**Background**

A builder of oil-filled transformers needs a three-phase off-circuit tap changer. It hangs in the oil under the tank cover and is worked by hand from above. Each high-voltage winding has six tap leads. At each of five positions the changer joins two neighbouring leads in every phase. It is moved a few times a year, with the transformer isolated and earthed. Volume: 300 a year.

**Goals**

- 72.5 kV, 50 Hz, 400 A, 6 kA for 2 s. No more A/mm² than in its leads.
- 350 kV impulse and 140 kV AC, with at least 140 mm of oil between phases and to earth. 35 kV impulse between neighbouring taps.
- At most 150 N from each of two hands. Withstands 200 N from each against a lock or end stop.
- Shows its position and takes a 9 mm padlock in each.
- Tight at 1 bar, outdoors.
- All dead metal earthed.

**Constraints**

- Room under the cover: 2,300 long, 220 deep, 370 high (mm). Above it: 240 diameter, 150 high.
- At most 25 kg, for two fitters.
- Oil at 110 °C. The changer is dried with the transformer, which shrinks insulation.
- Cover: 40.5 mm hole and four blind M8 on a 100 mm circle, at 35, 135, 225 and 315° from the middle-position mark. A refitted cover may lie 2.5 mm to any side and 4 mm high or low.
- Lead frame: two insulating M12, 2,020 mm apart, 257 mm below the cover's seat. The cover hole is 745 mm from the right one.
- Wooden lug: two insulating M12, 95 mm apart, 89 mm below the seat and 540 mm from the left frame bolt.
- Stay and earth lead: two M8, 100 mm apart.
- Leads: 120 mm² copper, crimped in a tube 20 outside, 15.5 inside, 35 deep.
- The maker has a machine shop with sheet-metal and fitting bays, and regular suppliers of castings, forgings, mouldings, extrusions, printed parts, springs and finishes.

## Design

**What the voltage does to the layout**

Three phases and an earthed drive must stay 140 mm apart in oil, and only 370 mm is free under the cover.

| Layout | Result |
|---|---|
| Three rotary decks on one vertical shaft | Gaps from cover to deck and between decks need 3 × 140 = 420 mm before any deck has height. Too tall. |
| Three rotary switches side by side | Fits, but needs three sealed heads that can be set differently, or a linkage. |
| Three rows of studs in line, one sliding bar | Fits; one motion sets all phases. Chosen. |

Each phase takes 306 mm over its shield loops and the drive takes 190 mm. To the left of the cover hole there is 1,275 mm to the frame bolt. Two phases fit there with gaps of 224 and 222 mm, and the third goes to the right. The nearest known earth is the cover. Its seat is 257 − 65 = 192 mm above the loops, and the cover's thickness comes off that.

Aluminium loops of 16 mm rod and discs of 118 mm round off the field. At the end stops the discs still stand between the two loops of their phase. Aluminium also keeps the mass down: loops and discs weigh about 4 kg, and steel would add about 7.5 kg.

**Six studs and a bridge that finds its own seat**

The studs stand 36 mm apart. Flats 20.2 mm apart on shank and head key them in the bar and leave 15.8 mm between taps. Steel nuts 30 mm across flats would leave only 6 mm, so the nuts are glass-filled polyester.

A single bridge would push the fixed bar one way and the moving bar the other, up and down. Two bridges, above and below, cancel each other's force and share the current. Each rests on two heads and a pad of its carrier, so it seats on three points. Its spring is squeezed 7 mm at about 40 N/mm, which gives 280 N. By levers, each head gets 280 × 17.9 / 29 / 2 = 86 N.

The flat of the bridge runs 6.5 mm past each contact line. That covers 1.5 mm of overtravel at a stop and about 1 mm of backlash.

**Turning 60 degrees into one tap**

| Drive | Result |
|---|---|
| Crank of 72 mm | Equal 45° steps move the bar 21, 51, 51 and 21 mm. The studs are evenly spaced. |
| Screw of 6 mm lead | 24 turns for 144 mm, and the wheel cannot show the tap directly. |
| Rack and pinion | Equal steps within one turn. Chosen. |

Module 3 with 23 teeth has a pitch radius of 34.5 mm, so 60° gives 36.1 mm. From the middle to an end tap the error is 0.26 mm.

The shaft stands in the plane of the fixed bar, which is therefore split into a long and a short piece joined by the drive cage. To keep one whole bar in front of it, the pinion would have to move about 52 mm back. The depth would grow from 183 to about 235 mm, over the 220 mm allowed.

I estimate 470 N to push all six bridges onto the next studs, still to be tested. Torque is 470 × 0.0345 = 16.2 N·m. The 200 mm wheel has its rim on a 178 mm circle, so each hand gives 16.2 / 0.178 = 91 N, or about 100 N with friction. The tooth thrust of 470 × tan 20° = 171 N pushes the moving bar back against two steel pillars.

**A cover that never lies in the same place twice**

A rigid shaft would bind when the cover shifts. A sleeve floats on two pinned balls 33 mm apart. With the cover 2.5 mm aside and 4 mm low it tilts 4.9°, and necks and slots allow about 6°. Its upper fork is open and 1.5 mm off centre, so the head plugs in from above, one way only.

**Lock, stops and rain**

The abuse torque is 200 × 0.178 = 36 N·m. Lock and stops act between wheel and gland, so this torque does not pass through the shaft or the teeth. The shaft takes only the side force, in the gland's bore.

- Lock pin, 38 mm out: 36 / 0.038 = 947 N. The weakest section is at the padlock hole: 947 × 24.8 / 58 mm³ ≈ 400 MPa. Stainless 303 would yield, so the pin is 17-4PH.
- Stop pin, 19 mm out: 1,895 N.

Between taps the lock pin rides on the index plate and its padlock hole is mostly hidden in the wheel's boss, so the wheel cannot be padlocked off tap. Index holes and stop groove drain outward. Two shaft O-rings are squeezed (2.5 − 2) / 2.5 = 20%, and the cover ring (4 − 3) / 4 = 25%.

**Pieces, materials and processes**

| Pieces | Material | Process and what it asks |
|---|---|---|
| Bars, hanger | phenolic laminate | milled and drilled from sanded sheet; relieved window corners |
| Rack, dowels | phenolic laminate | sawn; the rack's teeth cut to a standard module |
| Studs | copper | turned, flats milled |
| Stud nuts, 5,400 a year | BMC | compression moulded; 1° draft |
| Bridges | copper | cut, milled, silvered |
| Carriers, posts | brass; aluminium | sawn and milled; open steps |
| Contact pillars, guide bushes | brass | turned |
| Discs, guide sleeves | aluminium | turned |
| Loops | aluminium | bent to one radius, butt welded, seat milled |
| Brackets | aluminium 5052 | laser cut and bent; holes clear of the bend |
| Bond strips, index plate | copper; stainless | laser cut |
| Drive plates | mild steel | laser cut, bush seat bored, zinc plated |
| Back pillars | free-cutting steel | turned, zinc plated |
| Pinion | steel C45 | turned, hobbed; hub below the tooth roots |
| Shafts, sleeve, locking pin | stainless | turned, cross-drilled or slotted |
| Gland | aluminium 6061 | turned, milled, hard anodised; earth faces must be masked, which the model doesn't show yet |
| Handwheel | aluminium A356 | gravity die cast, 2° draft, bores machined |
| Springs | spring steel; stainless | coiled |

Bought: sintered bushes, O-rings, circlip, shims, wave washer, spring pins, shoulder screw, knob and fasteners. Conical washers follow the laminate as it shrinks.

**Building outward from the drive**

1. Posts on the lower plate, then the fixed bars.
2. Drive loops, phase loops and hanger, threaded along the bars.
3. End studs with soldered bond strips, the other studs, the nuts.
4. Moving bar with its rack, threaded in from the end; then the guides.
5. Carriers, pillars, bridges, springs, discs.
6. Back pillars, pinion (dot to dot with the rack), upper plate, pinion shaft, sleeve.
7. The head, built apart, plugged into the sleeve and screwed to the cover.

**Check against the brief**

| Target | Verdict |
|---|---|
| Five positions, two leads joined in each | Met, also against the stops: 6.5 mm of flat past each contact line, of which overtravel and backlash take about 2.5 mm |
| 140 mm of oil | Met in part: 192 mm to the cover's seat, which leaves 52 mm for the cover's thickness and shift; 222 mm or more between phases and to the drive. Not shown to the tank walls, whose place must be asked of the buyer |
| 350 kV impulse, 140 kV AC | To be tested |
| 35 kV between taps | To be tested: 15.8 mm between studs, and just under 15 mm from a bridge to the next stud with backlash taken off |
| Density no higher than in the leads | Met: 400 / 125 = 3.2 A/mm² in the crimp barrel, 3.3 in the lead |
| 6 kA for 2 s | To be tested for contact welding |
| 150 N a hand | To be tested: about 100 N |
| 200 N a hand against lock or stop | To be tested: about 400 MPa in the lock pin |
| Position shown; 9 mm padlock | Met: one to five ticks; 10 mm hole between flats 9 mm apart |
| Tight at 1 bar, outdoors | To be tested |
| Dead metal earthed | To be tested: lead on the cage, cover screws on the gland, wave washer on the shaft, once the gland's earth faces are masked from anodising; the drive loops are earthed through screws set in thread locker |
| Room below the cover | Met: 2,070 × 183 × 322 mm in 2,300 × 220 × 370 mm |
| Room above the cover | Met: 200 mm diameter of 240, 128 mm high of 150 with the knob lifted |
| 25 kg | To be tested: about 20 kg from volumes |
| 110 °C and drying | To be tested; the stud nuts must be tightened again after drying |
| Cover shift | Met: 4.9° of about 6° |
| Cover, frame, lug, stay and lead interfaces | Met: 40 mm spigot in the 40.5 mm hole, four M8 on 100 mm at the angles asked; frame holes 2,020 mm apart, 257 mm below the seat; lug holes 95 mm apart, 89 mm below it; stay holes 100 mm apart; barrel 20 mm outside, 15.5 inside, 35 deep |

The main trade-offs are the plastic stud nuts, which need that second tightening, and the padlock hole, which weakens the lock pin where it bends.

design.py (build123d, millimetres) builds the pieces and their assembly, and ends with product, the parts list, where each made piece names the folder of its shop programs. Part 1 of 2:

FILE: design.py
"""Three-phase linear off-circuit tap changer, 72.5 kV, 400 A, five positions, drawn at the middle tap."""

import math

from build123d import *


# Layout: y runs back from the front face of the fixed bars, heights count from the stud line
TAPS, PITCH, STEP = 5, 36, 60  # positions; travel and turn of the wheel for each
SWING = STEP * (TAPS - 1) / 2
STOP_TURN = SWING + 2  # the stops lie just past the end taps
PHASES = (-735, -205, 735)
HANGER_X, DRIVE_X = (PHASES[0] + PHASES[1]) / 2, (PHASES[1] + PHASES[2]) / 2
STUD_XS = [(k - TAPS / 2) * PITCH for k in range(TAPS + 1)]
MID_Y, SHAFT_Y = 30, -5
SIDES = (-1, 1)
CLEAR = {5: 5.5, 6: 6.6, 8: 9, 12: 13.5}  # clearance holes, ISO 273
CORE = {5: 4.2, 6: 5, 8: 6.8}  # tap drills
SINK = 13.5  # countersink for ISO 10642 M6
CONE_D, CONE_BORE, CONE_T = 14, 6.4, 1.5  # DIN 6796 washers, drawn tight, follow the laminate as it shrinks

# Bars and hanger, from sheet sanded to its thickness within 0.1
BAR_H, BAR_T, BAR_END, BAR_GAP, FIXING_X = 70, 10, 1035, 51, 1010  # the bars end BAR_GAP short of the shaft
MOVING_H, MOVING_Y, MOVING_OVER, MOVING_TAIL, TAIL_R = 45, 50, 30, 205, 6  # height, depth and tails
GUIDE_X, GUIDE_D, GUIDE_L, GUIDE_FLANGE, GUIDE_BORE = 120, 10, 10.8, 1.5, 6.2
GUIDE_SLOT_W, GUIDE_SLOT_L, SPACER_D, SPACER_L = 10.2, 150, 18, 39.3
HANGER_W, HANGER_T, HANGER_TOP, HANGER_BOTTOM, HANGER_R = 135, 12, 198, -50, 4
HANGER_HOLES, HANGER_HOLE_Z = 95, 168
WINDOW_PLAY, GUIDE_PLAY, RELIEF_D = 0.4, 1.2, 5  # corners relieved
HANGER_PIN_D, HANGER_PIN_L, HANGER_PIN_HOLE, HANGER_PIN_DEPTH = 5, 28, 5.1, 14

# Fixed contacts
STUD_D, STUD_LEAD, STUD_L, STUD_PLAY = 22, 1.5, 75, 0.2
HEAD_D, HEAD_L = 28, 12
STUD_AF = 20.2  # flats on head and shank key the stud in the bar, take a spanner and leave 15.8 between taps
BARREL_D, BARREL_BORE, BARREL_DEPTH = 20, 15.5, 35  # crimp barrel for a 120 mm2 lead
NUT_AF, NUT_L, NUT_R, NUT_DRAFT = 30, 20, 3, 1
STRIP_T, STRIP_NECK, STRIP_PAD, STRIP_FORK = 0.5, 14, 7, 6

# Moving contacts
CARRIER_L, CARRIER_FRONT, CARRIER_H, CARRIER_SCREWS, CARRIER_DEPTH, PAD_L, PAD_W = 40, 6, 26.5, 24, 18.5, 8, 4
CARRIER_BACK = MOVING_Y - MID_Y
BRIDGE_L, BRIDGE_W, BRIDGE_T, BRIDGE_R, BRIDGE_HOLE = 56, 34, 6, 3, 10.5
BRIDGE_BACK, BRIDGE_BEVEL, BRIDGE_SLOPE = CARRIER_BACK - 0.2, 2, 30
PILLAR_D, PILLAR_THREAD, TOMMY_D, TOMMY_Z = 10, 9, 3, 13
SPRING_OD, SPRING_WIRE, SPRING_COILS, SPRING_FREE = 22, 3, 3, 27

# Shields
DISC_D, DISC_T, DISC_R, DISC_Z = 118, 10, 4, 40
DISC_BOSS_D, DISC_BOSS_H, DISC_DEPTH = 15, 7, 13
PILLAR_L, SPRING_L = DISC_Z - DISC_BOSS_H - CARRIER_H / 2, DISC_Z - HEAD_D / 2 - BRIDGE_T
LOOP_W, LOOP_H, LOOP_R, LOOP_ROD = 160, 114, 24, 16  # on the centre line
LOOP_SCREWS, LOOP_DEPTH = 30, 11
LOOP_SEAT, LOOP_SEAT_L = 6.5, 58  # a flat for the bracket, from the rod's centre
LOOP_X, DRIVE_LOOP_X, FOOT_X, DRIVE_FOOT_X = 145, 87, 114, 60  # loops and their foot screws, from the middle
BRACKET_T, BRACKET_W, BRACKET_BEND, BRACKET_R, BRACKET_EDGE = 4, 56, 5, 5, 8
FOOT_SCREWS, NOTCH_W, NOTCH_ROOT = 38, 20, 11
LOOP_FRONT = LOOP_W / 2 - MID_Y
BRACKET_LEG = LOOP_FRONT + 6  # its edge stays behind the crown of the loop
LINE_Z = (LOOP_H + LOOP_ROD) / 2  # the stud line above the lowest point

# Drive
MODULE, TEETH, PRESSURE, BACKLASH = 3, 23, 20, 0.25
PITCH_R = MODULE * TEETH / 2
TRAVEL = math.radians(STOP_TURN) * PITCH_R
RACK_GAPS, RACK_W, GEAR_Z = 21, 18, 13
DOWEL_D, DOWEL_L, DOWEL_HOLE, DOWEL_DEPTH, DOWEL_PITCH = 8, 20, 8.1, 10.3, 70
MARK_D, MARK_DEPTH, MARK_IN = 2, 1, 7  # dots on rack and pinion, which meet at the middle tap
RACK_L, RACK_BACK = 204, MOVING_Y - SHAFT_Y - PITCH_R
GEAR_W, PINION_HUB_D, PINION_HUB_Z, PINION_BOSS_D, PINION_END, PINION_PIN_Z = 20, 46, -22, 30, 31.8, -10
PLATE_W, PLATE_FRONT, PLATE_BACK, PLATE_T, PLATE_R = 120, 50, 100, 6, 4  # from the shaft
PLATE_HOLES, PLATE_HOLE_Y = 100, -37
POST_NOSE, POST_FRONT, POST_BACK, POST_TONGUE, POST_R, POST_DEPTH = 12, 6, 24, 26, 5, 18
POST_X, POST_SCREW_YS = BAR_GAP - POST_NOSE / 2, (0, 17)
BACKING_D, BACKING_DEPTH = 24, 20
BACKING_Y = MOVING_Y + BAR_T + BACKING_D / 2 + 0.2
BUSH_BORE, BUSH_D, BUSH_L, BUSH_FLANGE, BUSH_T = 20, 26, 15, 32, 3
SHAFT_BORE, RUN, PIN_D = 22, 0.08, 6
JOURNAL_END, COLLAR_D, COLLAR_TOP, SHAFT_TOP = 48, 24, 72, 323

# Coupling: the sleeve floats on two pinned balls, so that the cover may lie 3 to any side and 5 higher or lower
SLEEVE_D, SLEEVE_Z, SLEEVE_L, SLEEVE_EDGE, SLEEVE_MOUTH = 30, 75, 58, 2.5, 1
LOWER_BALL, UPPER_BALL, BALL_END, BALL_NECK, NECK_L = 12, 45, 8, 18, 20  # the balls' heights count from the sleeve's foot
CROSS_D, CROSS_L, CROSS_HOLE, CROSS_SLOT_W, CROSS_TRAVEL, CROSS_AF, CROSS_FLAT = 8, 30, 8.1, 8.2, 3.5, 28, 20
FORK_W, FORK_TRAVEL, FORK_OFFSET = 6.3, 9, 1.5  # open upward and off centre: the head plugs in from above, one way only

# Head
COVER_Z, FLANGE_D, FLANGE_T, NECK_D, NECK_H = 257, 120, 17.5, 50, 35
GLAND_SPIGOT_D, GLAND_SPIGOT_L = 40, 12  # for a 40.5 hole in the cover
COVER_PCD, COVER_ANGLES = 100, (35, 135, 225, 315)  # M8 from above into a pad on the cover; one is out of step, so that the head fits one way
COVER_SEAT_D, COVER_SEAT_Z = 14, 11  # the screws' heads lie flush with the index plate
SEAL_BORE, SEAL_CORD, SEAL_GROOVE_W, SEAL_ZS = 18, 2.5, 3.3, (274, 286)
FACE_SEAL_BORE, FACE_SEAL_CORD, FACE_GROOVE_D, FACE_GROOVE_W, FACE_GROOVE_DEPTH = 45, 4, 46, 5.4, 3  # stretched on
SHIM_D, SHIM_T = 30, 1  # DIN 988
WAVE_D, WAVE_BORE, WAVE_T, WAVE_H = 27.6, 23, 0.3, 1.4  # earths shaft and wheel to the gland with 40 N
CLIP_T, CLIP_LUG, CLIP_B, CLIP_HOLE, CLIP_WIDE, CLIP_GAP = 1.2, 4.2, 2.8, 2, 4, 3.6  # DIN 471
CLIP_GROOVE, CLIP_GROOVE_W = 21, 1.3
WAVE_Z = COVER_Z - GLAND_SPIGOT_L - SHIM_T - WAVE_H
CLIP_Z = WAVE_Z - SHIM_T - CLIP_T
STOP_R, STOP_D, STOP_L, STOP_IN, STOP_GROOVE_W, STOP_GROOVE_DEPTH = 19, 6, 30, 24, 6.4, 6
STOP_ARC = STOP_TURN - math.degrees((STOP_GROOVE_W - STOP_D) / 2 / STOP_R)
INDEX_R, INDEX_D, INDEX_T, INDEX_SCREW_DEPTH = 38, 10.5, 1.5, 12
INDEX_END = STOP_TURN + 0.5  # the end holes run on past the stops, so that the lock drops in there
DRAIN_W, DRAIN_H, STOP_DRAIN_W, STOP_DRAIN_ANGLES = 8, 3, 5, (120, 180, 240)  # rain runs out of index holes and stop groove
INDEX_ANGLES, INDEX_SCREW_ANGLES = [k * STEP - SWING for k in range(TAPS)], (-155, 155)
DIAL_PLAY, TICK_FROM, TICK_TO, TICK_W, TICK_DEPTH, TICK_PITCH = 0.5, 48, 57, 0.6, 0.3, 1.6  # ticks
WHEEL_Z, WHEEL_TURN, HUB_PIN_TURN = COVER_Z + NECK_H + SHIM_T, 245, 45
PIN_TURN, SHAFT_TURN = WHEEL_TURN + HUB_PIN_TURN, WHEEL_TURN - 90  # the cross screw's head lies under the knob
WHEEL_D, RIM_D, RIM_Z, SPOKES, SPOKE_D, SPOKE_KNEE = 200, 22, 60, 4, 15, 41
RIM_R = (WHEEL_D - RIM_D) / 2
HUB_D, HUB_H, HUB_CROWN_D, HUB_NECK, HUB_PARTING, HUB_DEPTH, HUB_PIN_Z, DRAFT = 50, 47, 64, 18, 31, 32, 10, 2
BOSS_D, BOSS_Z, BOSS_BORE, BOSS_DEPTH, STEM_BORE = 28, 9, 16, 30, 8.2
LIFT, TIP_D, TIP_L, TIP_Z, LOCK_D, LOCK_SEAT, LOCK_COLLAR_D, STEM_D = 10, 10, 8.5, -25, 15.9, 18, 10.5, 8  # from the hub
SHACKLE_D, SHACKLE_Z, SHACKLE_AF, SHACKLE_FLAT = 10, 3, 9, 12  # between flats, so that the bow of a 9 mm padlock passes
LOCK_SPRING_OD, LOCK_SPRING_WIRE, LOCK_SPRING_COILS, LOCK_SPRING_FREE = 14.5, 1.2, 5, 28
KNOB_D, KNOB_FOOT_D, KNOB_H, KNOB_R, KNOB_THREAD = 37, 21, 35, 6, 12

# Material and finish of each made piece
LAMINATE, BROWN = "phenolic laminate", "#80522c plastic"
MADE = {
    "Long bar": (LAMINATE, BROWN), "Short bar": (LAMINATE, BROWN), "Moving bar": (LAMINATE, BROWN), "Hanger": (LAMINATE, BROWN),
    "Rack": (LAMINATE, BROWN), "Hanger pin": (LAMINATE, BROWN), "Rack dowel": (LAMINATE, BROWN),
    "Guide sleeve": ("aluminium 6061-T6", "aluminium"), "Guide bush": ("brass C360", "brass"),
    "Stud": ("copper ETP", "copper"), "Stud nut": ("BMC", "#c0141c plastic"), "Bond strip": ("copper ETP", "copper"),
    "Shield loop": ("aluminium 6061-T4", "polished aluminium"), "Shield disc": ("aluminium 6061-T6", "aluminium"),
    "Loop bracket": ("aluminium 5052-H32", "aluminium"), "Drive bracket": ("aluminium 5052-H32", "aluminium"),
    "Carrier": ("brass C360", "brass"), "Contact pillar": ("brass C360", "brass"), "Bridge": ("copper ETP", "silver"),
    "Contact spring": ("spring steel", "steel"),
    "Post": ("aluminium 6061-T6", "aluminium"), "Back pillar": ("free-cutting steel 11SMnPb30", "zinc steel"),
    "Drive plate": ("mild steel S235", "zinc steel"), "Pinion": ("steel C45", "zinc steel"),
    "Pinion shaft": ("stainless steel 303", "stainless steel"), "Sleeve": ("stainless steel 303", "stainless steel"),
    "Drive shaft": ("stainless steel 303", "stainless steel"), "Gland": ("aluminium 6061-T6", "anodised aluminium"),
    "Index plate": ("stainless steel 304", "stainless steel"), "Handwheel": ("aluminium A356", "aluminium"),
    "Locking pin": ("stainless steel 17-4PH", "stainless steel"), "Lock spring": ("stainless steel 304", "stainless steel"),
}

LOOPS = [(x, side) for x in PHASES for side in SIDES]
GUIDES = [x + side * GUIDE_X for x, side in LOOPS]
ON_FLOOR = (Align.CENTER, Align.CENTER, Align.MIN)


def polar(radius, angle):
    return radius * math.cos(math.radians(angle)), radius * math.sin(math.radians(angle))


def point_of(d):
    """Length of a 118 degree drill's point."""
    return d / 2 / math.tan(math.radians(59))


def turned(outline):
    """A solid about Z from its half section, as (diameter, z)."""
    with BuildPart() as body:
        with BuildSketch(Plane.XZ):
            Polygon(*[(d / 2, z) for d, z in outline], align=None)
        revolve(axis=Axis.Z)
    return body.part


def drilled(d, depth, thread=None):
    """The room of a blind hole that runs down from z = 0; a thread stops short of the bottom."""
    mouth = [(d, 0)] if thread is None else [(thread, 0), (thread, 1.5 - depth), (d, 1.5 - depth)]
    return turned([(0, 0), *mouth, (d, -depth), (0, -depth - point_of(d))])


def tapped(m, depth):
    return drilled(CORE[m], depth, m)


def m6_end(root, length):
    """Outline of an M6 end from its shoulder to its tip, with relief and chamfer."""
    way = math.copysign(1, length)
    return [(4.6, root), (4.6, root + 2 * way), (6, root + 2 * way), (6, root + length - 0.7 * way), (4.6, root + length)]


def across(z, angle=0):
    """The plane of a cross hole at height z."""
    return Plane((0, 0, z), z_dir=(*polar(1, angle), 0))


def flatted(d, af):
    """A circle between two flats that are af apart along x."""
    with BuildSketch() as shape:
        Circle(d / 2)
        Rectangle(af, 2 * d, mode=Mode.INTERSECT)
    return shape.sketch


STUD_HOLE = (STUD_D + STUD_PLAY, STUD_AF + STUD_PLAY)


def stud_places(start, end):
    return [(x + dx, 0) for x in PHASES for dx in STUD_XS if start < x < end]


def bar_holes(start, end):
    """Round holes of the fixed bar between start and end, by diameter."""
    feet = [x + side * FOOT_X for x, side in LOOPS] + [DRIVE_X + side * DRIVE_FOOT_X for side in SIDES]
    holes = {
        CLEAR[12]: [(side * FIXING_X, 0) for side in SIDES],  # insulating M12 to the transformer's wooden lead frame
        CLEAR[6]: sorted([(x, side * FOOT_SCREWS / 2) for x in feet for side in SIDES] + [(x, 0) for x in GUIDES]),
    }
    return {d: [p for p in places if start < p[0] < end] for d, places in holes.items()}


def fixed_bar(start, end):
    with BuildPart() as bar:
        with BuildSketch():
            with Locations(((start + end) / 2, 0)):
                Rectangle(end - start, BAR_H)
            for d, places in bar_holes(start, end).items():
                with Locations(*places):
                    Circle(d / 2, mode=Mode.SUBTRACT)
            with Locations(*stud_places(start, end)):
                add(flatted(*STUD_HOLE), mode=Mode.SUBTRACT)
        extrude(amount=-BAR_T)
    return bar.part


LONG_BAR, SHORT_BAR = (-BAR_END, DRIVE_X - BAR_GAP), (DRIVE_X + BAR_GAP, BAR_END)


def make_long_bar():
    with BuildPart() as bar:
        add(fixed_bar(*LONG_BAR))
        with Locations(Plane((HANGER_X, -BAR_H / 2, -BAR_T / 2), z_dir=(0, -1, 0))):
            add(drilled(HANGER_PIN_HOLE, HANGER_PIN_DEPTH), mode=Mode.SUBTRACT)
    return bar.part


def make_short_bar():
    return fixed_bar(*SHORT_BAR)


MOVING_L, TAILS_L = (PHASES[2] - PHASES[0] + 2 * over for over in (MOVING_OVER, MOVING_TAIL))
CARRIER_HOLES = [(x + side * CARRIER_SCREWS / 2, 0) for x in PHASES for side in SIDES]
RACK_XS = (-DOWEL_PITCH, 0, DOWEL_PITCH)
RACK_HOLES = [(DRIVE_X + x, -GEAR_Z) for x in RACK_XS]


def make_moving_bar():
    """Back face up. It runs in slots on the four inner guides, and with a tail under each outer one."""
    with BuildPart() as bar:
        with BuildSketch() as outline:
            Rectangle(MOVING_L, MOVING_H)
            with Locations((0, MOVING_H / 2)):
                Rectangle(TAILS_L, (MOVING_H - GUIDE_SLOT_W) / 2, align=(Align.CENTER, Align.MAX))
            fillet(outline.vertices().group_by(Axis.Y)[1].sort_by(Axis.X)[1:3], TAIL_R)
            with Locations(*[(x, 0) for x in GUIDES[1:-1]]):
                SlotCenterToCenter(GUIDE_SLOT_L, GUIDE_SLOT_W, mode=Mode.SUBTRACT)
        extrude(amount=-BAR_T)
        with Locations(*CARRIER_HOLES):
            Hole(CLEAR[6] / 2)
        with Locations(*RACK_HOLES):
            Hole(DOWEL_HOLE / 2)
    return bar.part


HANGER_WINDOWS = [
    (BAR_T / 2 - MID_Y, BAR_T + WINDOW_PLAY, BAR_H + WINDOW_PLAY),
    (MOVING_Y + BAR_T / 2 - MID_Y, BAR_T + GUIDE_PLAY, MOVING_H + GUIDE_PLAY),
]


def make_hanger():
    with BuildPart() as hanger:
        with BuildSketch():
            with Locations((0, (HANGER_TOP + HANGER_BOTTOM) / 2)):
                RectangleRounded(HANGER_W, HANGER_TOP - HANGER_BOTTOM, HANGER_R)
            with Locations(*[(side * HANGER_HOLES / 2, HANGER_HOLE_Z) for side in SIDES]):
                Circle(CLEAR[12] / 2, mode=Mode.SUBTRACT)  # insulating M12 to a wooden lug under the cover
            for x, width, height in HANGER_WINDOWS:
                with Locations((x, 0)):
                    Rectangle(width, height, mode=Mode.SUBTRACT)
                    with GridLocations(0, height - RELIEF_D, 1, 2):
                        SlotCenterToCenter(width, RELIEF_D, mode=Mode.SUBTRACT)
        extrude(amount=-HANGER_T)
        with BuildSketch(Plane((BAR_T / 2 - MID_Y, 0, -HANGER_T / 2), z_dir=(0, -1, 0))):
            Circle(HANGER_PIN_HOLE / 2)
        extrude(amount=-HANGER_BOTTOM, mode=Mode.SUBTRACT)
    return hanger.part


def make_hanger_pin():
    """A dowel that keeps the hanger in its place on the bar."""
    with BuildPart() as pin:
        Cylinder(HANGER_PIN_D / 2, HANGER_PIN_L, align=ON_FLOOR)
    return pin.part


STUD_THREAD = (BAR_T - STUD_LEAD, BAR_T + NUT_L + 1)
BARREL_Z = STUD_THREAD[1] + 1
STUD_OUTSIDE = [(BARREL_D - 1, STUD_L), (BARREL_D, STUD_L - 0.5), (BARREL_D, BARREL_Z), (STUD_D, STUD_THREAD[1]), (STUD_D, 0), (HEAD_D - 1, 0), (HEAD_D, -0.5)]


def make_stud():
    with BuildPart() as stud:
        add(turned([(0, STUD_L), *STUD_OUTSIDE, (HEAD_D, 0.5 - HEAD_L), (HEAD_D - 1, -HEAD_L), (0, -HEAD_L)]))
        Box(STUD_AF, 2 * HEAD_D, 3 * STUD_L, mode=Mode.INTERSECT)
        with Locations((0, 0, STUD_L)):
            add(drilled(BARREL_BORE, BARREL_DEPTH), mode=Mode.SUBTRACT)
            Cone(BARREL_BORE / 2 - 0.5, BARREL_BORE / 2 + 0.5, 1, align=(Align.CENTER, Align.CENTER, Align.MAX), mode=Mode.SUBTRACT)
    return stud.part


def make_stud_nut():
    """Tightened again and locked after the transformer is dried; a steel washer would narrow the gap between taps."""
    with BuildPart() as nut:
        with BuildSketch() as hexagon:
            RegularPolygon(NUT_AF / 2, 6, major_radius=False, rotation=30)
            fillet(hexagon.vertices(), NUT_R)
        extrude(amount=NUT_L, taper=NUT_DRAFT)
        fillet(nut.edges().group_by(Axis.Z)[-1], NUT_R / 2)
        Hole(STUD_D / 2)  # M22 x 1.5
    return nut.part


def make_bond_strip():
    """Joins a loop and its guide to the end stud; its fork is soldered under the head."""
    foot, guide = FOOT_X - STUD_XS[-1], GUIDE_X - STUD_XS[-1]
    with BuildPart() as strip:
        with BuildSketch():
            Circle(HEAD_D / 2)
            split(bisect_by=Plane.YZ.offset(-STRIP_FORK))
            Rectangle(foot, STRIP_NECK, align=(Align.MIN, Align.CENTER))
            with Locations((foot - STRIP_PAD, 0)):
                RectangleRounded(guide + SPACER_D / 2 - foot + STRIP_PAD, FOOT_SCREWS + 2 * STRIP_PAD, STRIP_PAD, align=(Align.MIN, Align.CENTER))
            add(flatted(*STUD_HOLE), mode=Mode.SUBTRACT)
            with Locations((guide, 0), *[(foot, side * FOOT_SCREWS / 2) for side in SIDES]):
                Circle(CLEAR[6] / 2, mode=Mode.SUBTRACT)
        extrude(amount=STRIP_T)
    return strip.part


def tube(outside, bore, length):
    with BuildPart() as ring:
        Cylinder(outside / 2, length, align=ON_FLOOR)
        Hole(bore / 2)
    return ring.part


def make_guide_sleeve():
    return tube(SPACER_D, GUIDE_BORE, SPACER_L)


GUIDE_OUTSIDE = [(GUIDE_D, 0), (GUIDE_D, GUIDE_L), (SPACER_D, GUIDE_L), (SPACER_D, GUIDE_L + GUIDE_FLANGE)]


def make_guide_bush():
    return turned([(GUIDE_BORE, 0), *GUIDE_OUTSIDE, (GUIDE_BORE, GUIDE_L + GUIDE_FLANGE)])


def make_carrier():
    with BuildPart() as carrier:
        with Locations((0, CARRIER_BACK)):
            Box(CARRIER_L, CARRIER_FRONT + CARRIER_BACK, CARRIER_H, align=(Align.CENTER, Align.MAX, Align.CENTER))
            Box(PAD_L, PAD_W, HEAD_D, align=(Align.CENTER, Align.MAX, Align.CENTER))  # with two stud heads, a three-point seat for each bridge
        Hole(6 / 2)  # M6
        with Locations(Plane.ZX.offset(CARRIER_BACK)), GridLocations(0, CARRIER_SCREWS, 1, 2):
            add(tapped(6, CARRIER_DEPTH), mode=Mode.SUBTRACT)
    return carrier.part


def make_bridge():
    """Contact face up."""
    with BuildPart() as bridge:
        with BuildSketch():
            with Locations((0, BRIDGE_BACK - BRIDGE_W / 2)):
                RectangleRounded(BRIDGE_L, BRIDGE_W, BRIDGE_R)
            Circle(BRIDGE_HOLE / 2, mode=Mode.SUBTRACT)
        extrude(amount=-BRIDGE_T)
        with BuildSketch(Plane.XZ):
            run = BRIDGE_BEVEL / math.tan(math.radians(BRIDGE_SLOPE))
            Polygon((BRIDGE_L / 2 - run, 0), (BRIDGE_L / 2, -BRIDGE_BEVEL), (BRIDGE_L / 2, 0), align=None)
            mirror(about=Plane.YZ)
        extrude(amount=BRIDGE_W, both=True, mode=Mode.SUBTRACT)
    return bridge.part


def make_contact_pillar():
    with BuildPart() as pillar:
        add(turned([(0, -PILLAR_THREAD), *m6_end(0, -PILLAR_THREAD)[::-1], (PILLAR_D, 0), (PILLAR_D, PILLAR_L),
                    *m6_end(PILLAR_L, PILLAR_THREAD), (0, PILLAR_L + PILLAR_THREAD)]))
        with Locations(across(TOMMY_Z, 90)):
            Hole(TOMMY_D / 2)  # for a tommy bar
    return pillar.part


def make_contact_spring():
    return tube(SPRING_OD, SPRING_OD - 2 * SPRING_WIRE, SPRING_L)


def make_shield_disc():
    with BuildPart() as disc:
        Cylinder(DISC_D / 2, DISC_T, align=ON_FLOOR)
        fillet(disc.edges().filter_by(GeomType.CIRCLE), DISC_R)
        with Locations((0, 0, -DISC_BOSS_H)):
            Cylinder(DISC_BOSS_D / 2, DISC_BOSS_H, align=ON_FLOOR)
        with Locations(Plane.YX.offset(DISC_BOSS_H)):
            add(tapped(6, DISC_DEPTH), mode=Mode.SUBTRACT)
    return disc.part


def make_shield_loop():
    """A closed ring: the rod's ends are butt welded at the back and dressed flush."""
    x, y = LOOP_W / 2, LOOP_H / 2
    with BuildPart() as loop:
        with BuildLine() as path:
            FilletPolyline((x, y), (-x, y), (-x, -y), (x, -y), radius=LOOP_R, close=True)
        with BuildSketch(Plane((x, 0, 0), z_dir=(0, 1, 0))):
            Circle(LOOP_ROD / 2)
        sweep(path=path.wire())
        with Locations((-x, 0, LOOP_SEAT)):
            Box(LOOP_ROD, LOOP_SEAT_L, LOOP_ROD, align=ON_FLOOR, mode=Mode.SUBTRACT)
        with Locations(*[(-x, side * LOOP_SCREWS / 2, LOOP_SEAT) for side in SIDES]):
            add(tapped(5, LOOP_DEPTH), mode=Mode.SUBTRACT)
    return loop.part


def bracket(screw_x):
    """An angle: its foot lies on the bar, with screws at screw_x, and its leg carries the loop at x = 0."""
    toe = screw_x + BRACKET_EDGE
    with BuildPart() as angle:
        with BuildSketch(Plane.XZ) as section:
            Polygon((0, 0), (toe, 0), (toe, BRACKET_T), (BRACKET_T, BRACKET_T), (BRACKET_T, BRACKET_LEG), (0, BRACKET_LEG), align=None)
            fillet(section.vertices().sort_by_distance((0, 0))[1], BRACKET_BEND)
            fillet(section.vertices().sort_by_distance((0, 0))[0], BRACKET_BEND + BRACKET_T)
        extrude(amount=BRACKET_W / 2, both=True)
        fillet(angle.edges().filter_by(Axis.Z).group_by(Axis.X)[-1] + angle.edges().filter_by(Axis.X).group_by(Axis.Z)[-1], BRACKET_R)
        with Locations(*[(screw_x, side * FOOT_SCREWS / 2) for side in SIDES]):
            Hole(CLEAR[6] / 2)
        with Locations(Plane.YZ), Locations(*[(side * LOOP_SCREWS / 2, LOOP_FRONT) for side in SIDES]):
            Hole(CLEAR[5] / 2)
        with BuildSketch():
            with Locations((toe, 0)):
                RectangleRounded(2 * (toe - NOTCH_ROOT), NOTCH_W, BRACKET_R)  # clears the end nut and the guide screw
        extrude(amount=BRACKET_T, mode=Mode.SUBTRACT)
    return angle.part


LOOP_REACH, DRIVE_REACH = LOOP_X - LOOP_SEAT - FOOT_X, DRIVE_LOOP_X - LOOP_SEAT - DRIVE_FOOT_X


def make_loop_bracket():
    return bracket(LOOP_REACH)


def make_drive_bracket():
    return bracket(DRIVE_REACH)


def make_rack():
    """Teeth toward -y, pitch line on y = 0."""
    lean, gap = math.tan(math.radians(PRESSURE)), math.pi * MODULE / 4
    mouth, root = gap + MODULE * lean, gap - 1.25 * MODULE * lean
    with BuildPart() as rack:
        with BuildSketch():
            with Locations((0, -MODULE)):
                Rectangle(RACK_L, RACK_BACK + MODULE, align=(Align.CENTER, Align.MIN))
            with GridLocations(math.pi * MODULE, 0, RACK_GAPS, 1):
                Polygon((-mouth, -MODULE), (mouth, -MODULE), (root, 1.25 * MODULE), (-root, 1.25 * MODULE), align=None, mode=Mode.SUBTRACT)
        extrude(amount=RACK_W / 2, both=True)
        with Locations(*[Plane((x, RACK_BACK, 0), z_dir=(0, 1, 0)) for x in RACK_XS]):
            add(drilled(DOWEL_HOLE, DOWEL_DEPTH), mode=Mode.SUBTRACT)
        with Locations((0, MARK_IN, RACK_W / 2)):
            add(drilled(MARK_D, MARK_DEPTH), mode=Mode.SUBTRACT)
    return rack.part


def make_rack_dowel():
    """Bedded in epoxy, which fills its hole: no loose metal or air travels outside the drive's shields."""
    with BuildPart() as dowel:
        Cylinder(DOWEL_D / 2, DOWEL_L, align=ON_FLOOR)
    return dowel.part


def gear_tooth():
    """One involute tooth, pointing along x."""
    base = PITCH_R * math.cos(math.radians(PRESSURE))
    involute = lambda r: math.degrees(math.sqrt((r / base) ** 2 - 1) - math.acos(base / r))
    half = 90 / TEETH - math.degrees(BACKLASH / 2 / PITCH_R) + involute(PITCH_R)
    radii = [base + (PITCH_R + MODULE - base) * (k / 6) ** 2 for k in range(7)]
    flank = [polar(r, half - involute(r)) for r in radii]
    foot = polar(PITCH_R - 1.5 * MODULE, half)
    with BuildSketch() as tooth:
        with BuildLine():
            Polyline((foot[0], 0), foot, flank[0])
            Spline(*flank)
            mirror(about=Plane.XZ)
            CenterArc((0, 0), radii[-1], involute(radii[-1]) - half, 2 * (half - involute(radii[-1])))
        make_face()
    return tooth.sketch


GEAR_TOP, GEAR_BOTTOM = GEAR_Z + GEAR_W / 2, GEAR_Z - GEAR_W / 2
PINION_HUB = [(PINION_BOSS_D, -PINION_END), (PINION_BOSS_D, PINION_HUB_Z), (PINION_HUB_D - 2, PINION_HUB_Z), (PINION_HUB_D, PINION_HUB_Z + 1), (PINION_HUB_D, GEAR_BOTTOM)]
MESH_TURN = 90  # a tooth points at the rack


def make_pinion():
    root = 2 * PITCH_R - 2.5 * MODULE
    with BuildPart() as pinion:
        add(turned([(BUSH_BORE, -PINION_END), *PINION_HUB, (root, GEAR_BOTTOM), (root, GEAR_TOP),
                    (PINION_BOSS_D, GEAR_TOP), (PINION_BOSS_D, PINION_END), (BUSH_BORE, PINION_END)]))
        with BuildSketch(Plane.XY.offset(GEAR_BOTTOM)):
            with PolarLocations(0, TEETH):
                add(gear_tooth())
        extrude(amount=GEAR_W)
        with Locations(across(PINION_PIN_Z, PIN_TURN - MESH_TURN)):
            Hole(PIN_D / 2)
        with Locations((PITCH_R - MARK_IN, 0, GEAR_TOP)):
            add(drilled(MARK_D, MARK_DEPTH), mode=Mode.SUBTRACT)
    return pinion.part


PLATE_SINKS = [(side * POST_X, y - SHAFT_Y) for side in SIDES for y in POST_SCREW_YS]


def make_drive_plate():
    """Outer face up."""
    with BuildPart() as plate:
        with BuildSketch():
            with Locations((0, (PLATE_BACK - PLATE_FRONT) / 2)):
                RectangleRounded(PLATE_W, PLATE_FRONT + PLATE_BACK, PLATE_R)
        extrude(amount=-PLATE_T)
        Hole(BUSH_D / 2)
        with Locations(*[(side * x, y) for side in SIDES for x, y in ((POST_X, BACKING_Y - SHAFT_Y), (PLATE_HOLES / 2, PLATE_HOLE_Y))]):
            Hole(CLEAR[8] / 2)  # the front pair is left free, for the transformer's M8 stay and earth lead
        with Locations(*PLATE_SINKS):
            CounterSinkHole(CLEAR[6] / 2, SINK / 2, counter_sink_angle=90)
    return plate.part


def make_post():
    """The bar's end butts on x = 0 and lies on the tongue."""
    with BuildPart() as post:
        with BuildSketch() as section:
            Polygon((-POST_NOSE, -POST_FRONT), (0, -POST_FRONT), (0, BAR_T), (POST_TONGUE, BAR_T), (POST_TONGUE, POST_BACK), (-POST_NOSE, POST_BACK), align=None)
            fillet(section.vertices().group_by(Axis.Y)[0], POST_R)
        extrude(amount=BAR_H / 2, both=True)
        with Locations(*[Plane((-POST_NOSE / 2, y, side * BAR_H / 2), z_dir=(0, 0, side)) for side in SIDES for y in POST_SCREW_YS]):
            add(tapped(6, POST_DEPTH), mode=Mode.SUBTRACT)
        with Locations(Plane.XZ), Locations(*[(DRIVE_FOOT_X - BAR_GAP, side * FOOT_SCREWS / 2) for side in SIDES]):
            Hole(6 / 2)  # M6
    return post.part


def make_back_pillar():
    """Spaces the plates and takes the thrust of the teeth."""
    with BuildPart() as pillar:
        Cylinder(BACKING_D / 2, BAR_H)
        chamfer(pillar.edges().filter_by(GeomType.CIRCLE), 0.5)
        with Locations(Plane.XY.offset(BAR_H / 2), Plane.YX.offset(BAR_H / 2)):
            add(tapped(8, BACKING_DEPTH), mode=Mode.SUBTRACT)
    return pillar.part


JOURNAL_D, SHAFT_D = BUSH_BORE - RUN, SHAFT_BORE - RUN
LOWER_Z, UPPER_Z = SLEEVE_Z + LOWER_BALL, SLEEVE_Z + UPPER_BALL
JOURNAL_OUTSIDE = [(JOURNAL_D - 2, -JOURNAL_END), (JOURNAL_D, 1 - JOURNAL_END), (JOURNAL_D, JOURNAL_END), (COLLAR_D, JOURNAL_END), (COLLAR_D, COLLAR_TOP - 1)]


def ball(z, way):
    """A shaft's end that points up (way 1) or down (-1), with its centre at height z."""
    with BuildPart() as end:
        with Locations((0, 0, z)):
            Sphere(SHAFT_D / 2)
        split(bisect_by=Plane((0, 0, z + way * BALL_END), z_dir=(0, 0, -way)))
    return end.part


def make_pinion_shaft():
    with BuildPart() as shaft:
        add(turned([(0, -JOURNAL_END), *JOURNAL_OUTSIDE, (COLLAR_D - 2, COLLAR_TOP), (BALL_NECK, COLLAR_TOP), (BALL_NECK, LOWER_Z), (0, LOWER_Z)]))
        add(ball(LOWER_Z, 1))
        with Locations(across(PINION_PIN_Z, PIN_TURN - SHAFT_TURN)):
            Hole(PIN_D / 2)
        with Locations(across(LOWER_Z, 90)):
            Hole(CROSS_HOLE / 2)
    return shaft.part


def make_sleeve():
    """It hangs on the cross screw; the drive shaft's pin slides in the fork."""
    with BuildPart() as sleeve:
        add(turned([(SHAFT_BORE, 0), (SLEEVE_D, 0), (SLEEVE_D, SLEEVE_L - SLEEVE_EDGE), (SLEEVE_D - 2 * SLEEVE_EDGE, SLEEVE_L),
                    (SHAFT_BORE + 2 * SLEEVE_MOUTH, SLEEVE_L), (SHAFT_BORE, SLEEVE_L - SLEEVE_MOUTH)]))
        with BuildSketch(Plane.XZ):
            with Locations((0, LOWER_BALL - CROSS_TRAVEL / 2)):
                SlotCenterToCenter(CROSS_TRAVEL, CROSS_SLOT_W, rotation=90)
            SlotCenterPoint((FORK_OFFSET, SLEEVE_L), (FORK_OFFSET, UPPER_BALL - FORK_TRAVEL), FORK_W)
        extrude(amount=SLEEVE_D, both=True, mode=Mode.SUBTRACT)
        with GridLocations(0, CROSS_AF + SLEEVE_D, 1, 2):
            Box(SLEEVE_D, SLEEVE_D, CROSS_FLAT, align=ON_FLOOR, mode=Mode.SUBTRACT)  # room to tilt between head and nut
    return sleeve.part


SHAFT_GROOVES = [(CLIP_GROOVE, CLIP_Z, CLIP_GROOVE_W), *[(SEAL_BORE, z - SEAL_GROOVE_W / 2, SEAL_GROOVE_W) for z in SEAL_ZS]]
SHAFT_NECK = [(BALL_NECK, UPPER_Z + NECK_L), (SHAFT_D, UPPER_Z + NECK_L + 2)]


def make_drive_shaft():
    """At its height above the stud line."""
    with BuildPart() as shaft:
        add(turned([(0, UPPER_Z), (BALL_NECK, UPPER_Z), *SHAFT_NECK, (SHAFT_D, SHAFT_TOP - 1), (SHAFT_D - 2, SHAFT_TOP), (0, SHAFT_TOP)]))
        add(ball(UPPER_Z, -1))
        for d, z, width in SHAFT_GROOVES:
            with Locations((0, 0, z)):
                add(tube(SLEEVE_D, d, width), mode=Mode.SUBTRACT)
        with Locations(Pos(X=FORK_OFFSET) * across(UPPER_Z, 90).location, across(WHEEL_Z + HUB_PIN_Z, PIN_TURN - SHAFT_TURN)):
            Hole(PIN_D / 2)
    return shaft.part


GLAND_ABOVE = [(NECK_D - 2, NECK_H), (NECK_D, NECK_H - 1), (NECK_D, FLANGE_T), (FLANGE_D - 1, FLANGE_T), (FLANGE_D, FLANGE_T - 0.5)]
GLAND_BELOW = [(GLAND_SPIGOT_D - 2, -GLAND_SPIGOT_L), (GLAND_SPIGOT_D, 1 - GLAND_SPIGOT_L), (GLAND_SPIGOT_D, 0), (FLANGE_D - 2, 0), (FLANGE_D, 1)]
GLAND_MOUTH = [(SHAFT_BORE + 1.6, -GLAND_SPIGOT_L), (SHAFT_BORE, 2.5 - GLAND_SPIGOT_L)]  # leads the O-rings in
COVER_BOLTS = [polar(COVER_PCD / 2, a) for a in COVER_ANGLES]
END_ARCS = [Edge.make_circle(INDEX_R, start_angle=a, end_angle=b) for a, b in ((-INDEX_END, -SWING), (SWING, INDEX_END))]


def index_holes(d):
    with BuildSketch() as holes:
        with Locations(*[polar(INDEX_R, a) for a in INDEX_ANGLES[1:-1]]):
            Circle(d / 2)
        for arc in END_ARCS:
            SlotArc(arc, d)
    return holes.sketch


def make_gland():
    """z = 0 lies on the tank cover."""
    with BuildPart() as gland:
        add(turned([(SHAFT_BORE, NECK_H), *GLAND_ABOVE, *GLAND_BELOW[::-1], *GLAND_MOUTH]))
        add(tube(FACE_GROOVE_D + 2 * FACE_GROOVE_W, FACE_GROOVE_D, FACE_GROOVE_DEPTH), mode=Mode.SUBTRACT)
        with Locations(*[(*p, FLANGE_T) for p in COVER_BOLTS]):
            CounterBoreHole(CLEAR[8] / 2, COVER_SEAT_D / 2, FLANGE_T - COVER_SEAT_Z)
        extrude(index_holes(INDEX_D), FLANGE_T, dir=(0, 0, 1), mode=Mode.SUBTRACT)
        with BuildSketch():
            with PolarLocations(FLANGE_D / 2, TAPS, -SWING, TAPS * STEP):
                SlotCenterToCenter(FLANGE_D - 2 * INDEX_R, DRAIN_W)
        extrude(amount=DRAIN_H, mode=Mode.SUBTRACT)
        with Locations(*[(*polar(INDEX_R, a), FLANGE_T) for a in INDEX_SCREW_ANGLES]):
            add(tapped(6, INDEX_SCREW_DEPTH), mode=Mode.SUBTRACT)
        with BuildSketch(Plane.XY.offset(NECK_H)):
            SlotArc(Edge.make_circle(STOP_R, start_angle=180 - STOP_ARC, end_angle=180 + STOP_ARC), STOP_GROOVE_W)
            with Locations(*[Rot(Z=a) * Pos(X=STOP_R) for a in STOP_DRAIN_ANGLES]):
                Rectangle(NECK_D / 2, STOP_DRAIN_W, align=(Align.MIN, Align.CENTER))
        extrude(amount=-STOP_GROOVE_DEPTH, mode=Mode.SUBTRACT)
    return gland.part


TICKS = [Rot(Z=a) * Pos(TICK_FROM, (k - n / 2) * TICK_PITCH) for n, a in enumerate(INDEX_ANGLES) for k in range(n + 1)]  # one at tap 1, five at tap 5


def make_index_plate():
    with BuildPart() as plate:
        add(tube(FLANGE_D, NECK_D + DIAL_PLAY, INDEX_T))
        extrude(index_holes(INDEX_D + DIAL_PLAY), INDEX_T, dir=(0, 0, 1), mode=Mode.SUBTRACT)
        with Locations(*[polar(INDEX_R, a) for a in INDEX_SCREW_ANGLES]):
            Hole(CLEAR[6] / 2)
        with Locations(*COVER_BOLTS):
            Hole(COVER_SEAT_D / 2)
        with BuildSketch(Plane.XY.offset(INDEX_T)):
            with Locations(*TICKS):
                Rectangle(TICK_TO - TICK_FROM, TICK_W, align=(Align.MIN, Align.CENTER))
        extrude(amount=-TICK_DEPTH, mode=Mode.SUBTRACT)
    return plate.part


DISH = [(HUB_D / 4, HUB_PARTING), (SPOKE_KNEE, HUB_PARTING), (RIM_R - RIM_D / 2, RIM_Z), (RIM_R, RIM_Z)]  # a spoke's centre line


def wheel_casting(stock=0):
    """The wheel as it leaves the die, with stock under the hub."""
    draft = lambda d, length: d - 2 * length * math.tan(math.radians(DRAFT))
    with BuildPart() as spoke:
        with BuildLine(Plane.XZ) as path:
            FilletPolyline(*DISH, radius=SPOKE_D)
        with BuildSketch(Plane((HUB_D / 4, 0, HUB_PARTING), z_dir=(1, 0, 0))):
            Circle(SPOKE_D / 2)
        sweep(path=path.wire())
    with BuildPart() as boss:
        with BuildSketch(Plane.XY.offset(HUB_PARTING)) as outline:
            SlotCenterPoint((INDEX_R - BOSS_D / 4, 0), (INDEX_R, 0), BOSS_D)
        for z in (BOSS_Z, HUB_H):
            extrude(outline.sketch, z - HUB_PARTING, taper=DRAFT)
    with BuildPart() as wheel:
        add(turned([(0, -stock), (draft(HUB_D, stock), -stock), (draft(HUB_D, -HUB_NECK), HUB_NECK), (HUB_CROWN_D, HUB_PARTING),
                    (draft(HUB_CROWN_D, HUB_H - HUB_PARTING), HUB_H), (0, HUB_H)]))
        fillet(wheel.edges().filter_by(GeomType.CIRCLE).sort_by(Axis.Z)[1], 10)
        add(boss.part)
        fillet([edge for edge in wheel.edges(Select.NEW) if edge.center().Z < HUB_H - 1], 2)
        fillet(wheel.edges().group_by(Axis.Z)[-1], 3)
        with PolarLocations(0, SPOKES):
            add(spoke.part)
        fillet(wheel.edges(Select.NEW), 2)
        with Locations(Pos(Z=RIM_Z) * Rot(Z=180 / SPOKES)):
            Torus(RIM_R, RIM_D / 2)
        fillet(wheel.edges(Select.NEW), 3)
    return wheel.part


def make_handwheel():
    under = lambda x, z: Plane((x, 0, z), z_dir=(0, 0, -1))
    with BuildPart() as wheel:
        add(wheel_casting())
        with Locations(under(0, 0)):
            add(drilled(SHAFT_BORE, HUB_DEPTH), mode=Mode.SUBTRACT)
        with Locations(under(-STOP_R, 0)):
            add(drilled(STOP_D, STOP_IN + 1), mode=Mode.SUBTRACT)
        with Locations(under(INDEX_R, BOSS_Z)):
            add(drilled(BOSS_BORE, BOSS_DEPTH), mode=Mode.SUBTRACT)
            Hole(STEM_BORE / 2, HUB_H)
        with Locations(across(HUB_PIN_Z, HUB_PIN_TURN)):
            Cylinder(PIN_D / 2, HUB_CROWN_D, mode=Mode.SUBTRACT)
    return wheel.part


LOCK_ROOF, LOCK_STOP = (BOSS_Z + BOSS_DEPTH + point_of(BOSS_BORE - d) for d in (LOCK_SPRING_OD, LOCK_COLLAR_D))  # where spring and collar meet the bore's end
LOCK_TIP = [(TIP_D - 2, TIP_Z), (TIP_D, TIP_Z + 1), (TIP_D, TIP_Z + TIP_L), (LOCK_D - 1, TIP_Z + TIP_L), (LOCK_D, TIP_Z + TIP_L + 0.5)]
LOCK_STEM = [(STEM_D, HUB_H), (STEM_D, LOCK_STOP - LIFT), (LOCK_COLLAR_D, LOCK_STOP - LIFT), (LOCK_COLLAR_D, LOCK_SEAT), (LOCK_D, LOCK_SEAT)]


def make_locking_pin():
    """At its height above the hub's underside."""
    with BuildPart() as pin:
        add(turned([(0, TIP_Z), *LOCK_TIP, *LOCK_STEM[::-1], *m6_end(HUB_H, KNOB_THREAD), (0, HUB_H + KNOB_THREAD)]))
        with Locations(across(SHACKLE_Z, 90)):
            Hole(SHACKLE_D / 2)
        with Locations((0, 0, SHACKLE_Z)), GridLocations(0, SHACKLE_AF + LOCK_D, 1, 2):
            Box(LOCK_D, LOCK_D, SHACKLE_FLAT, mode=Mode.SUBTRACT)
    return pin.part


def make_lock_spring():
    return tube(LOCK_SPRING_OD, LOCK_SPRING_OD - 2 * LOCK_SPRING_WIRE, LOCK_ROOF - LOCK_SEAT)


# Bought parts
def make_knob():
    with BuildPart() as knob:
        add(turned([(0, 0), (KNOB_FOOT_D, 0), (KNOB_FOOT_D, KNOB_R), (KNOB_D, KNOB_H), (0, KNOB_H)]))
        fillet(knob.edges().group_by(Axis.Z)[-1], KNOB_R)
        Cylinder(6 / 2, KNOB_THREAD + 3, align=ON_FLOOR, mode=Mode.SUBTRACT)
    return knob.part


def socketed(outline, key, depth):
    """A screw from its outline, with a hexagon socket in its top."""
    with BuildPart() as screw:
        add(turned(outline))
        with BuildSketch(Plane.XY.offset(outline[-1][1])):
            RegularPolygon(key / 2, 6, major_radius=False)
        extrude(amount=-depth, mode=Mode.SUBTRACT)
    return screw.part


def make_button_screw(m, length):
    head, k, key = {5: (9.5, 2.75, 3), 6: (10.5, 3.3, 4)}[m]
    return socketed([(0, -length), (m, -length), (m, 0), (head, 0), (head, 0.2 * k), (0.8 * head, 0.7 * k), (0.5 * head, k), (0, k)], key, 0.6 * k)


def make_countersunk_screw(m, length):
    return socketed([(0, -length), (m, -length), (m, -0.62 * m), (2.24 * m, 0), (0, 0)], m - 2, 0.4 * m)


def make_cap_screw(m, length):
    head, key = {6: (10, 5), 8: (13, 6)}[m]
    return socketed([(0, -length), (m, -length), (m, 0), (head, 0), (head, m), (0, m)], key, 0.55 * m)


def make_cross_screw():
    """ISO 7379, from the end of its shoulder."""
    return socketed([(0, -11), (6, -11), (6, 0), (CROSS_D, 0), (CROSS_D, CROSS_L), (13, CROSS_L), (13, CROSS_L + 5.5), (0, CROSS_L + 5.5)], 4, 3.3)


def make_bolt():
    with BuildPart() as bolt:
        with BuildSketch():
            RegularPolygon(13 / 2, 6, major_radius=False)
        extrude(amount=5.3)
        with Locations((0, 0, -20)):
            Cylinder(8 / 2, 20, align=ON_FLOOR)
    return bolt.part


def make_nut():
    with BuildPart() as nut:
        with BuildSketch():
            RegularPolygon(10 / 2, 6, major_radius=False)
        extrude(amount=5.2)
        Cylinder(9.4 / 2, 7, align=ON_FLOOR)
        Hole(6 / 2)
    return nut.part


def make_bush():
    return turned([(BUSH_BORE, BUSH_T), (BUSH_FLANGE, BUSH_T), (BUSH_FLANGE, 0), (BUSH_D, 0), (BUSH_D, BUSH_T - BUSH_L), (BUSH_BORE, BUSH_T - BUSH_L)])


def make_spring_pin(d, length):
    with BuildPart() as pin:
        Cylinder(d / 2, length)
        Hole(0.3 * d)
        Box(0.12 * d, d, length, align=(Align.CENTER, Align.MAX, Align.CENTER), mode=Mode.SUBTRACT)
    return pin.part


def make_clip_ring():
    inner = CLIP_GROOVE / 2  # it sits on the groove's floor
    across = CLIP_GAP / 2 + CLIP_WIDE / 2  # from the middle to a plier hole
    with BuildPart() as ring:
        with BuildSketch() as flat:
            with Locations((0, 0.2 * CLIP_B)):
                Circle(inner + 0.8 * CLIP_B)  # off centre: the ring thins towards its lugs
            with Locations((-across, -0.6 * inner), (across, -0.6 * inner)):
                Rectangle(CLIP_WIDE, inner + CLIP_LUG, align=(Align.CENTER, Align.MAX))
            Circle(inner + CLIP_LUG, mode=Mode.INTERSECT)
            Circle(inner, mode=Mode.SUBTRACT)
            Rectangle(CLIP_GAP, inner + 2 * CLIP_LUG, align=(Align.CENTER, Align.MAX), mode=Mode.SUBTRACT)
            fillet(flat.vertices(), 0.15 * CLIP_B)
            down = math.sqrt((inner + CLIP_LUG - CLIP_HOLE) ** 2 - across**2)
            with Locations((-across, -down), (across, -down)):
                Circle(CLIP_HOLE / 2, mode=Mode.SUBTRACT)  # for the pliers
        extrude(amount=CLIP_T)
    return ring.part


def make_wave_washer():
    rise, angles = (WAVE_H - WAVE_T) / 2, range(0, 360, 10)
    rims = [Edge.make_spline([(*polar(d / 2, a), rise + polar(rise, 3 * a)[0]) for a in angles], periodic=True) for d in (WAVE_BORE, WAVE_D)]
    with BuildPart() as washer:
        extrude(Face.make_surface_from_curves(*rims), WAVE_T, dir=(0, 0, 1))
    return washer.part


def make_o_ring(bore, cord):
    with BuildPart() as ring:
        Torus((bore + cord) / 2, cord / 2)
    return ring.part


# Places: the piece's z points up (side 1) or down (side -1), to the front, to the back or along the bars
def level(x, y, z, side=1):
    return Pos(x, y, LINE_Z + side * z) * Rot(Y=90 - 90 * side)


def front(x, y, z=0, side=1):
    return Pos(x, y, LINE_Z + z) * Rot(X=90) * Rot(Z=90 - 90 * side)


def back(x, y, z=0, side=1):
    return Pos(x, y, LINE_Z + z) * Rot(X=-90) * Rot(Z=90 - 90 * side)


def along(x, y, z=0, side=1):
    return Plane((x, y, LINE_Z + z), x_dir=(0, 1, 0), z_dir=(side, 0, 0)).location


def on_shaft(z, turn=0):
    return level(DRIVE_X, SHAFT_Y, z) * Rot(Z=turn)


def copies(name, *numbers):
    return [f"{name}-{n}" for n in numbers]

if __name__ == "__main__":
    stud, stud_nut, strip, loop, disc = make_stud(), make_stud_nut(), make_bond_strip(), make_shield_loop(), make_shield_disc()
    loop_bracket, drive_bracket, bridge, pillar, spring = make_loop_bracket(), make_drive_bracket(), make_bridge(), make_contact_pillar(), make_contact_spring()
    foot_screw, loop_screw, sunk_screw, nut = make_button_screw(6, 25), make_button_screw(5, 12), make_countersunk_screw(6, 20), make_nut()
    drive_loops = [(DRIVE_X, side) for side in SIDES]
    legs = [(x + side * (LOOP_X - LOOP_SEAT), side) for x, side in LOOPS] + [(x + side * (DRIVE_LOOP_X - LOOP_SEAT), side) for x, side in drive_loops]
    feet = [x + side * FOOT_X for x, side in LOOPS] + [x + side * DRIVE_FOOT_X for x, side in drive_loops]
    wheel, gland, shaft = on_shaft(WHEEL_Z, WHEEL_TURN), on_shaft(COVER_Z, WHEEL_TURN), on_shaft(0, SHAFT_TURN)
    cross, cone = shaft * Pos(0, -CROSS_L / 2, LOWER_Z) * Rot(X=-90), tube(CONE_D, CONE_BORE, CONE_T)
    lock, strip_y, moving_back, plate_z = wheel * Pos(INDEX_R, 0), BAR_T + STRIP_T, MOVING_Y + BAR_T, BAR_H / 2 + PLATE_T

    assembly = Compound(children=[
        front(0, 0) * make_long_bar(),  # Long bar-1
        front(0, 0) * make_short_bar(),  # Short bar-1
        back(0, moving_back) * make_moving_bar(),  # Moving bar-1
        along(HANGER_X + HANGER_T / 2, MID_Y) * make_hanger(),  # Hanger-1
        level(HANGER_X, BAR_T / 2, HANGER_BOTTOM) * make_hanger_pin(),  # Hanger pin-1
        *[front(x + dx, strip_y if abs(dx) == STUD_XS[-1] else BAR_T) * stud for x in PHASES for dx in STUD_XS],  # Stud
        *[front(x + dx, 0) * stud_nut for x in PHASES for dx in STUD_XS],  # Stud nut
        *[back(x + side * STUD_XS[-1], BAR_T, 0, side) * strip for x, side in LOOPS],  # Bond strip
        *[along(x + side * LOOP_SEAT, MID_Y, 0, -side) * loop for x, side in legs],  # Shield loop
        *[front(x, 0, 0, -side) * loop_bracket for x, side in legs[:-2]],  # Loop bracket
        *[front(x, 0, 0, -side) * drive_bracket for x, side in legs[-2:]],  # Drive bracket
        *[along(x - side * BRACKET_T, -LOOP_FRONT, s * LOOP_SCREWS / 2, -side) * loop_screw for x, side in legs for s in SIDES],  # Loop screw
        *[front(x, -BRACKET_T, s * FOOT_SCREWS / 2) * cone for x in feet for s in SIDES],  # Foot washer
        *[front(x, -BRACKET_T - CONE_T, s * FOOT_SCREWS / 2) * foot_screw for x in feet for s in SIDES],  # Foot screw
        *[back(x, strip_y, s * FOOT_SCREWS / 2) * nut for x in feet[:-2] for s in SIDES],  # Foot nut
        *[back(x, strip_y) * make_guide_sleeve() for x in GUIDES],  # Guide sleeve
        *[back(x, strip_y + SPACER_L) * make_guide_bush() for x in GUIDES],  # Guide bush
        *[front(x, 0) * cone for x in GUIDES],  # Guide washer
        *[front(x, -CONE_T) * make_cap_screw(6, 75) for x in GUIDES],  # Guide screw
        *[back(x, strip_y + SPACER_L + GUIDE_L + GUIDE_FLANGE) * nut for x in GUIDES],  # Guide nut
        *[level(x, MID_Y, 0) * make_carrier() for x in PHASES],  # Carrier
        *[back(x, moving_back) * cone for x, _ in CARRIER_HOLES],  # Carrier washer
        *[back(x, moving_back + CONE_T) * foot_screw for x, _ in CARRIER_HOLES],  # Carrier screw
        *[level(x, MID_Y, CARRIER_H / 2, s) * pillar for x in PHASES for s in SIDES],  # Contact pillar
        *[level(x, MID_Y, -HEAD_D / 2, -s) * bridge for x in PHASES for s in SIDES],  # Bridge
        *[level(x, MID_Y, DISC_Z - SPRING_L, s) * spring for x in PHASES for s in SIDES],  # Contact spring
        *[level(x, MID_Y, DISC_Z, s) * disc for x in PHASES for s in SIDES],  # Shield disc
        level(DRIVE_X, SHAFT_Y + PITCH_R, GEAR_Z) * make_rack(),  # Rack-1
        *[back(x, MOVING_Y - DOWEL_DEPTH, GEAR_Z) * make_rack_dowel() for x, _ in RACK_HOLES],  # Rack dowel
        *[level(DRIVE_X + s * BAR_GAP, 0, 0, s) * make_post() for s in SIDES],  # Post
        *[level(DRIVE_X + s * POST_X, BACKING_Y, 0) * make_back_pillar() for s in SIDES],  # Back pillar
        *[level(DRIVE_X, SHAFT_Y, plate_z, s) * make_drive_plate() for s in SIDES],  # Drive plate
        *[level(DRIVE_X + x, SHAFT_Y + y, plate_z, s) * sunk_screw for s in SIDES for x, y in PLATE_SINKS],  # Plate screw
        *[level(DRIVE_X + side * POST_X, BACKING_Y, plate_z, s) * tube(16, 8.4, 1.6) for s in SIDES for side in SIDES],  # Washer
        *[level(DRIVE_X + side * POST_X, BACKING_Y, plate_z + 1.6, s) * make_bolt() for s in SIDES for side in SIDES],  # Pillar bolt
        *[level(DRIVE_X, SHAFT_Y, -BAR_H / 2, -s) * make_bush() for s in SIDES],  # Bush
        on_shaft(0, MESH_TURN) * make_pinion(),  # Pinion-1
        shaft * make_pinion_shaft(),  # Pinion shaft-1
        on_shaft(PINION_PIN_Z, PIN_TURN) * Rot(Y=90) * make_spring_pin(PIN_D, 40),  # Pinion pin-1
        shaft * Pos(Z=SLEEVE_Z) * make_sleeve(),  # Sleeve-1
        cross * make_cross_screw(),  # Cross screw-1
        cross * Rot(X=180) * nut,  # Cross nut-1
        shaft * Pos(FORK_OFFSET, 0, UPPER_Z) * Rot(X=90) * Rot(Z=180) * make_spring_pin(PIN_D, SLEEVE_D),  # Sleeve pin-1
        shaft * make_drive_shaft(),  # Drive shaft-1
        *[on_shaft(z) * make_o_ring(SEAL_BORE, SEAL_CORD) for z in SEAL_ZS],  # Shaft seal
        on_shaft(CLIP_Z) * make_clip_ring(),  # Circlip-1
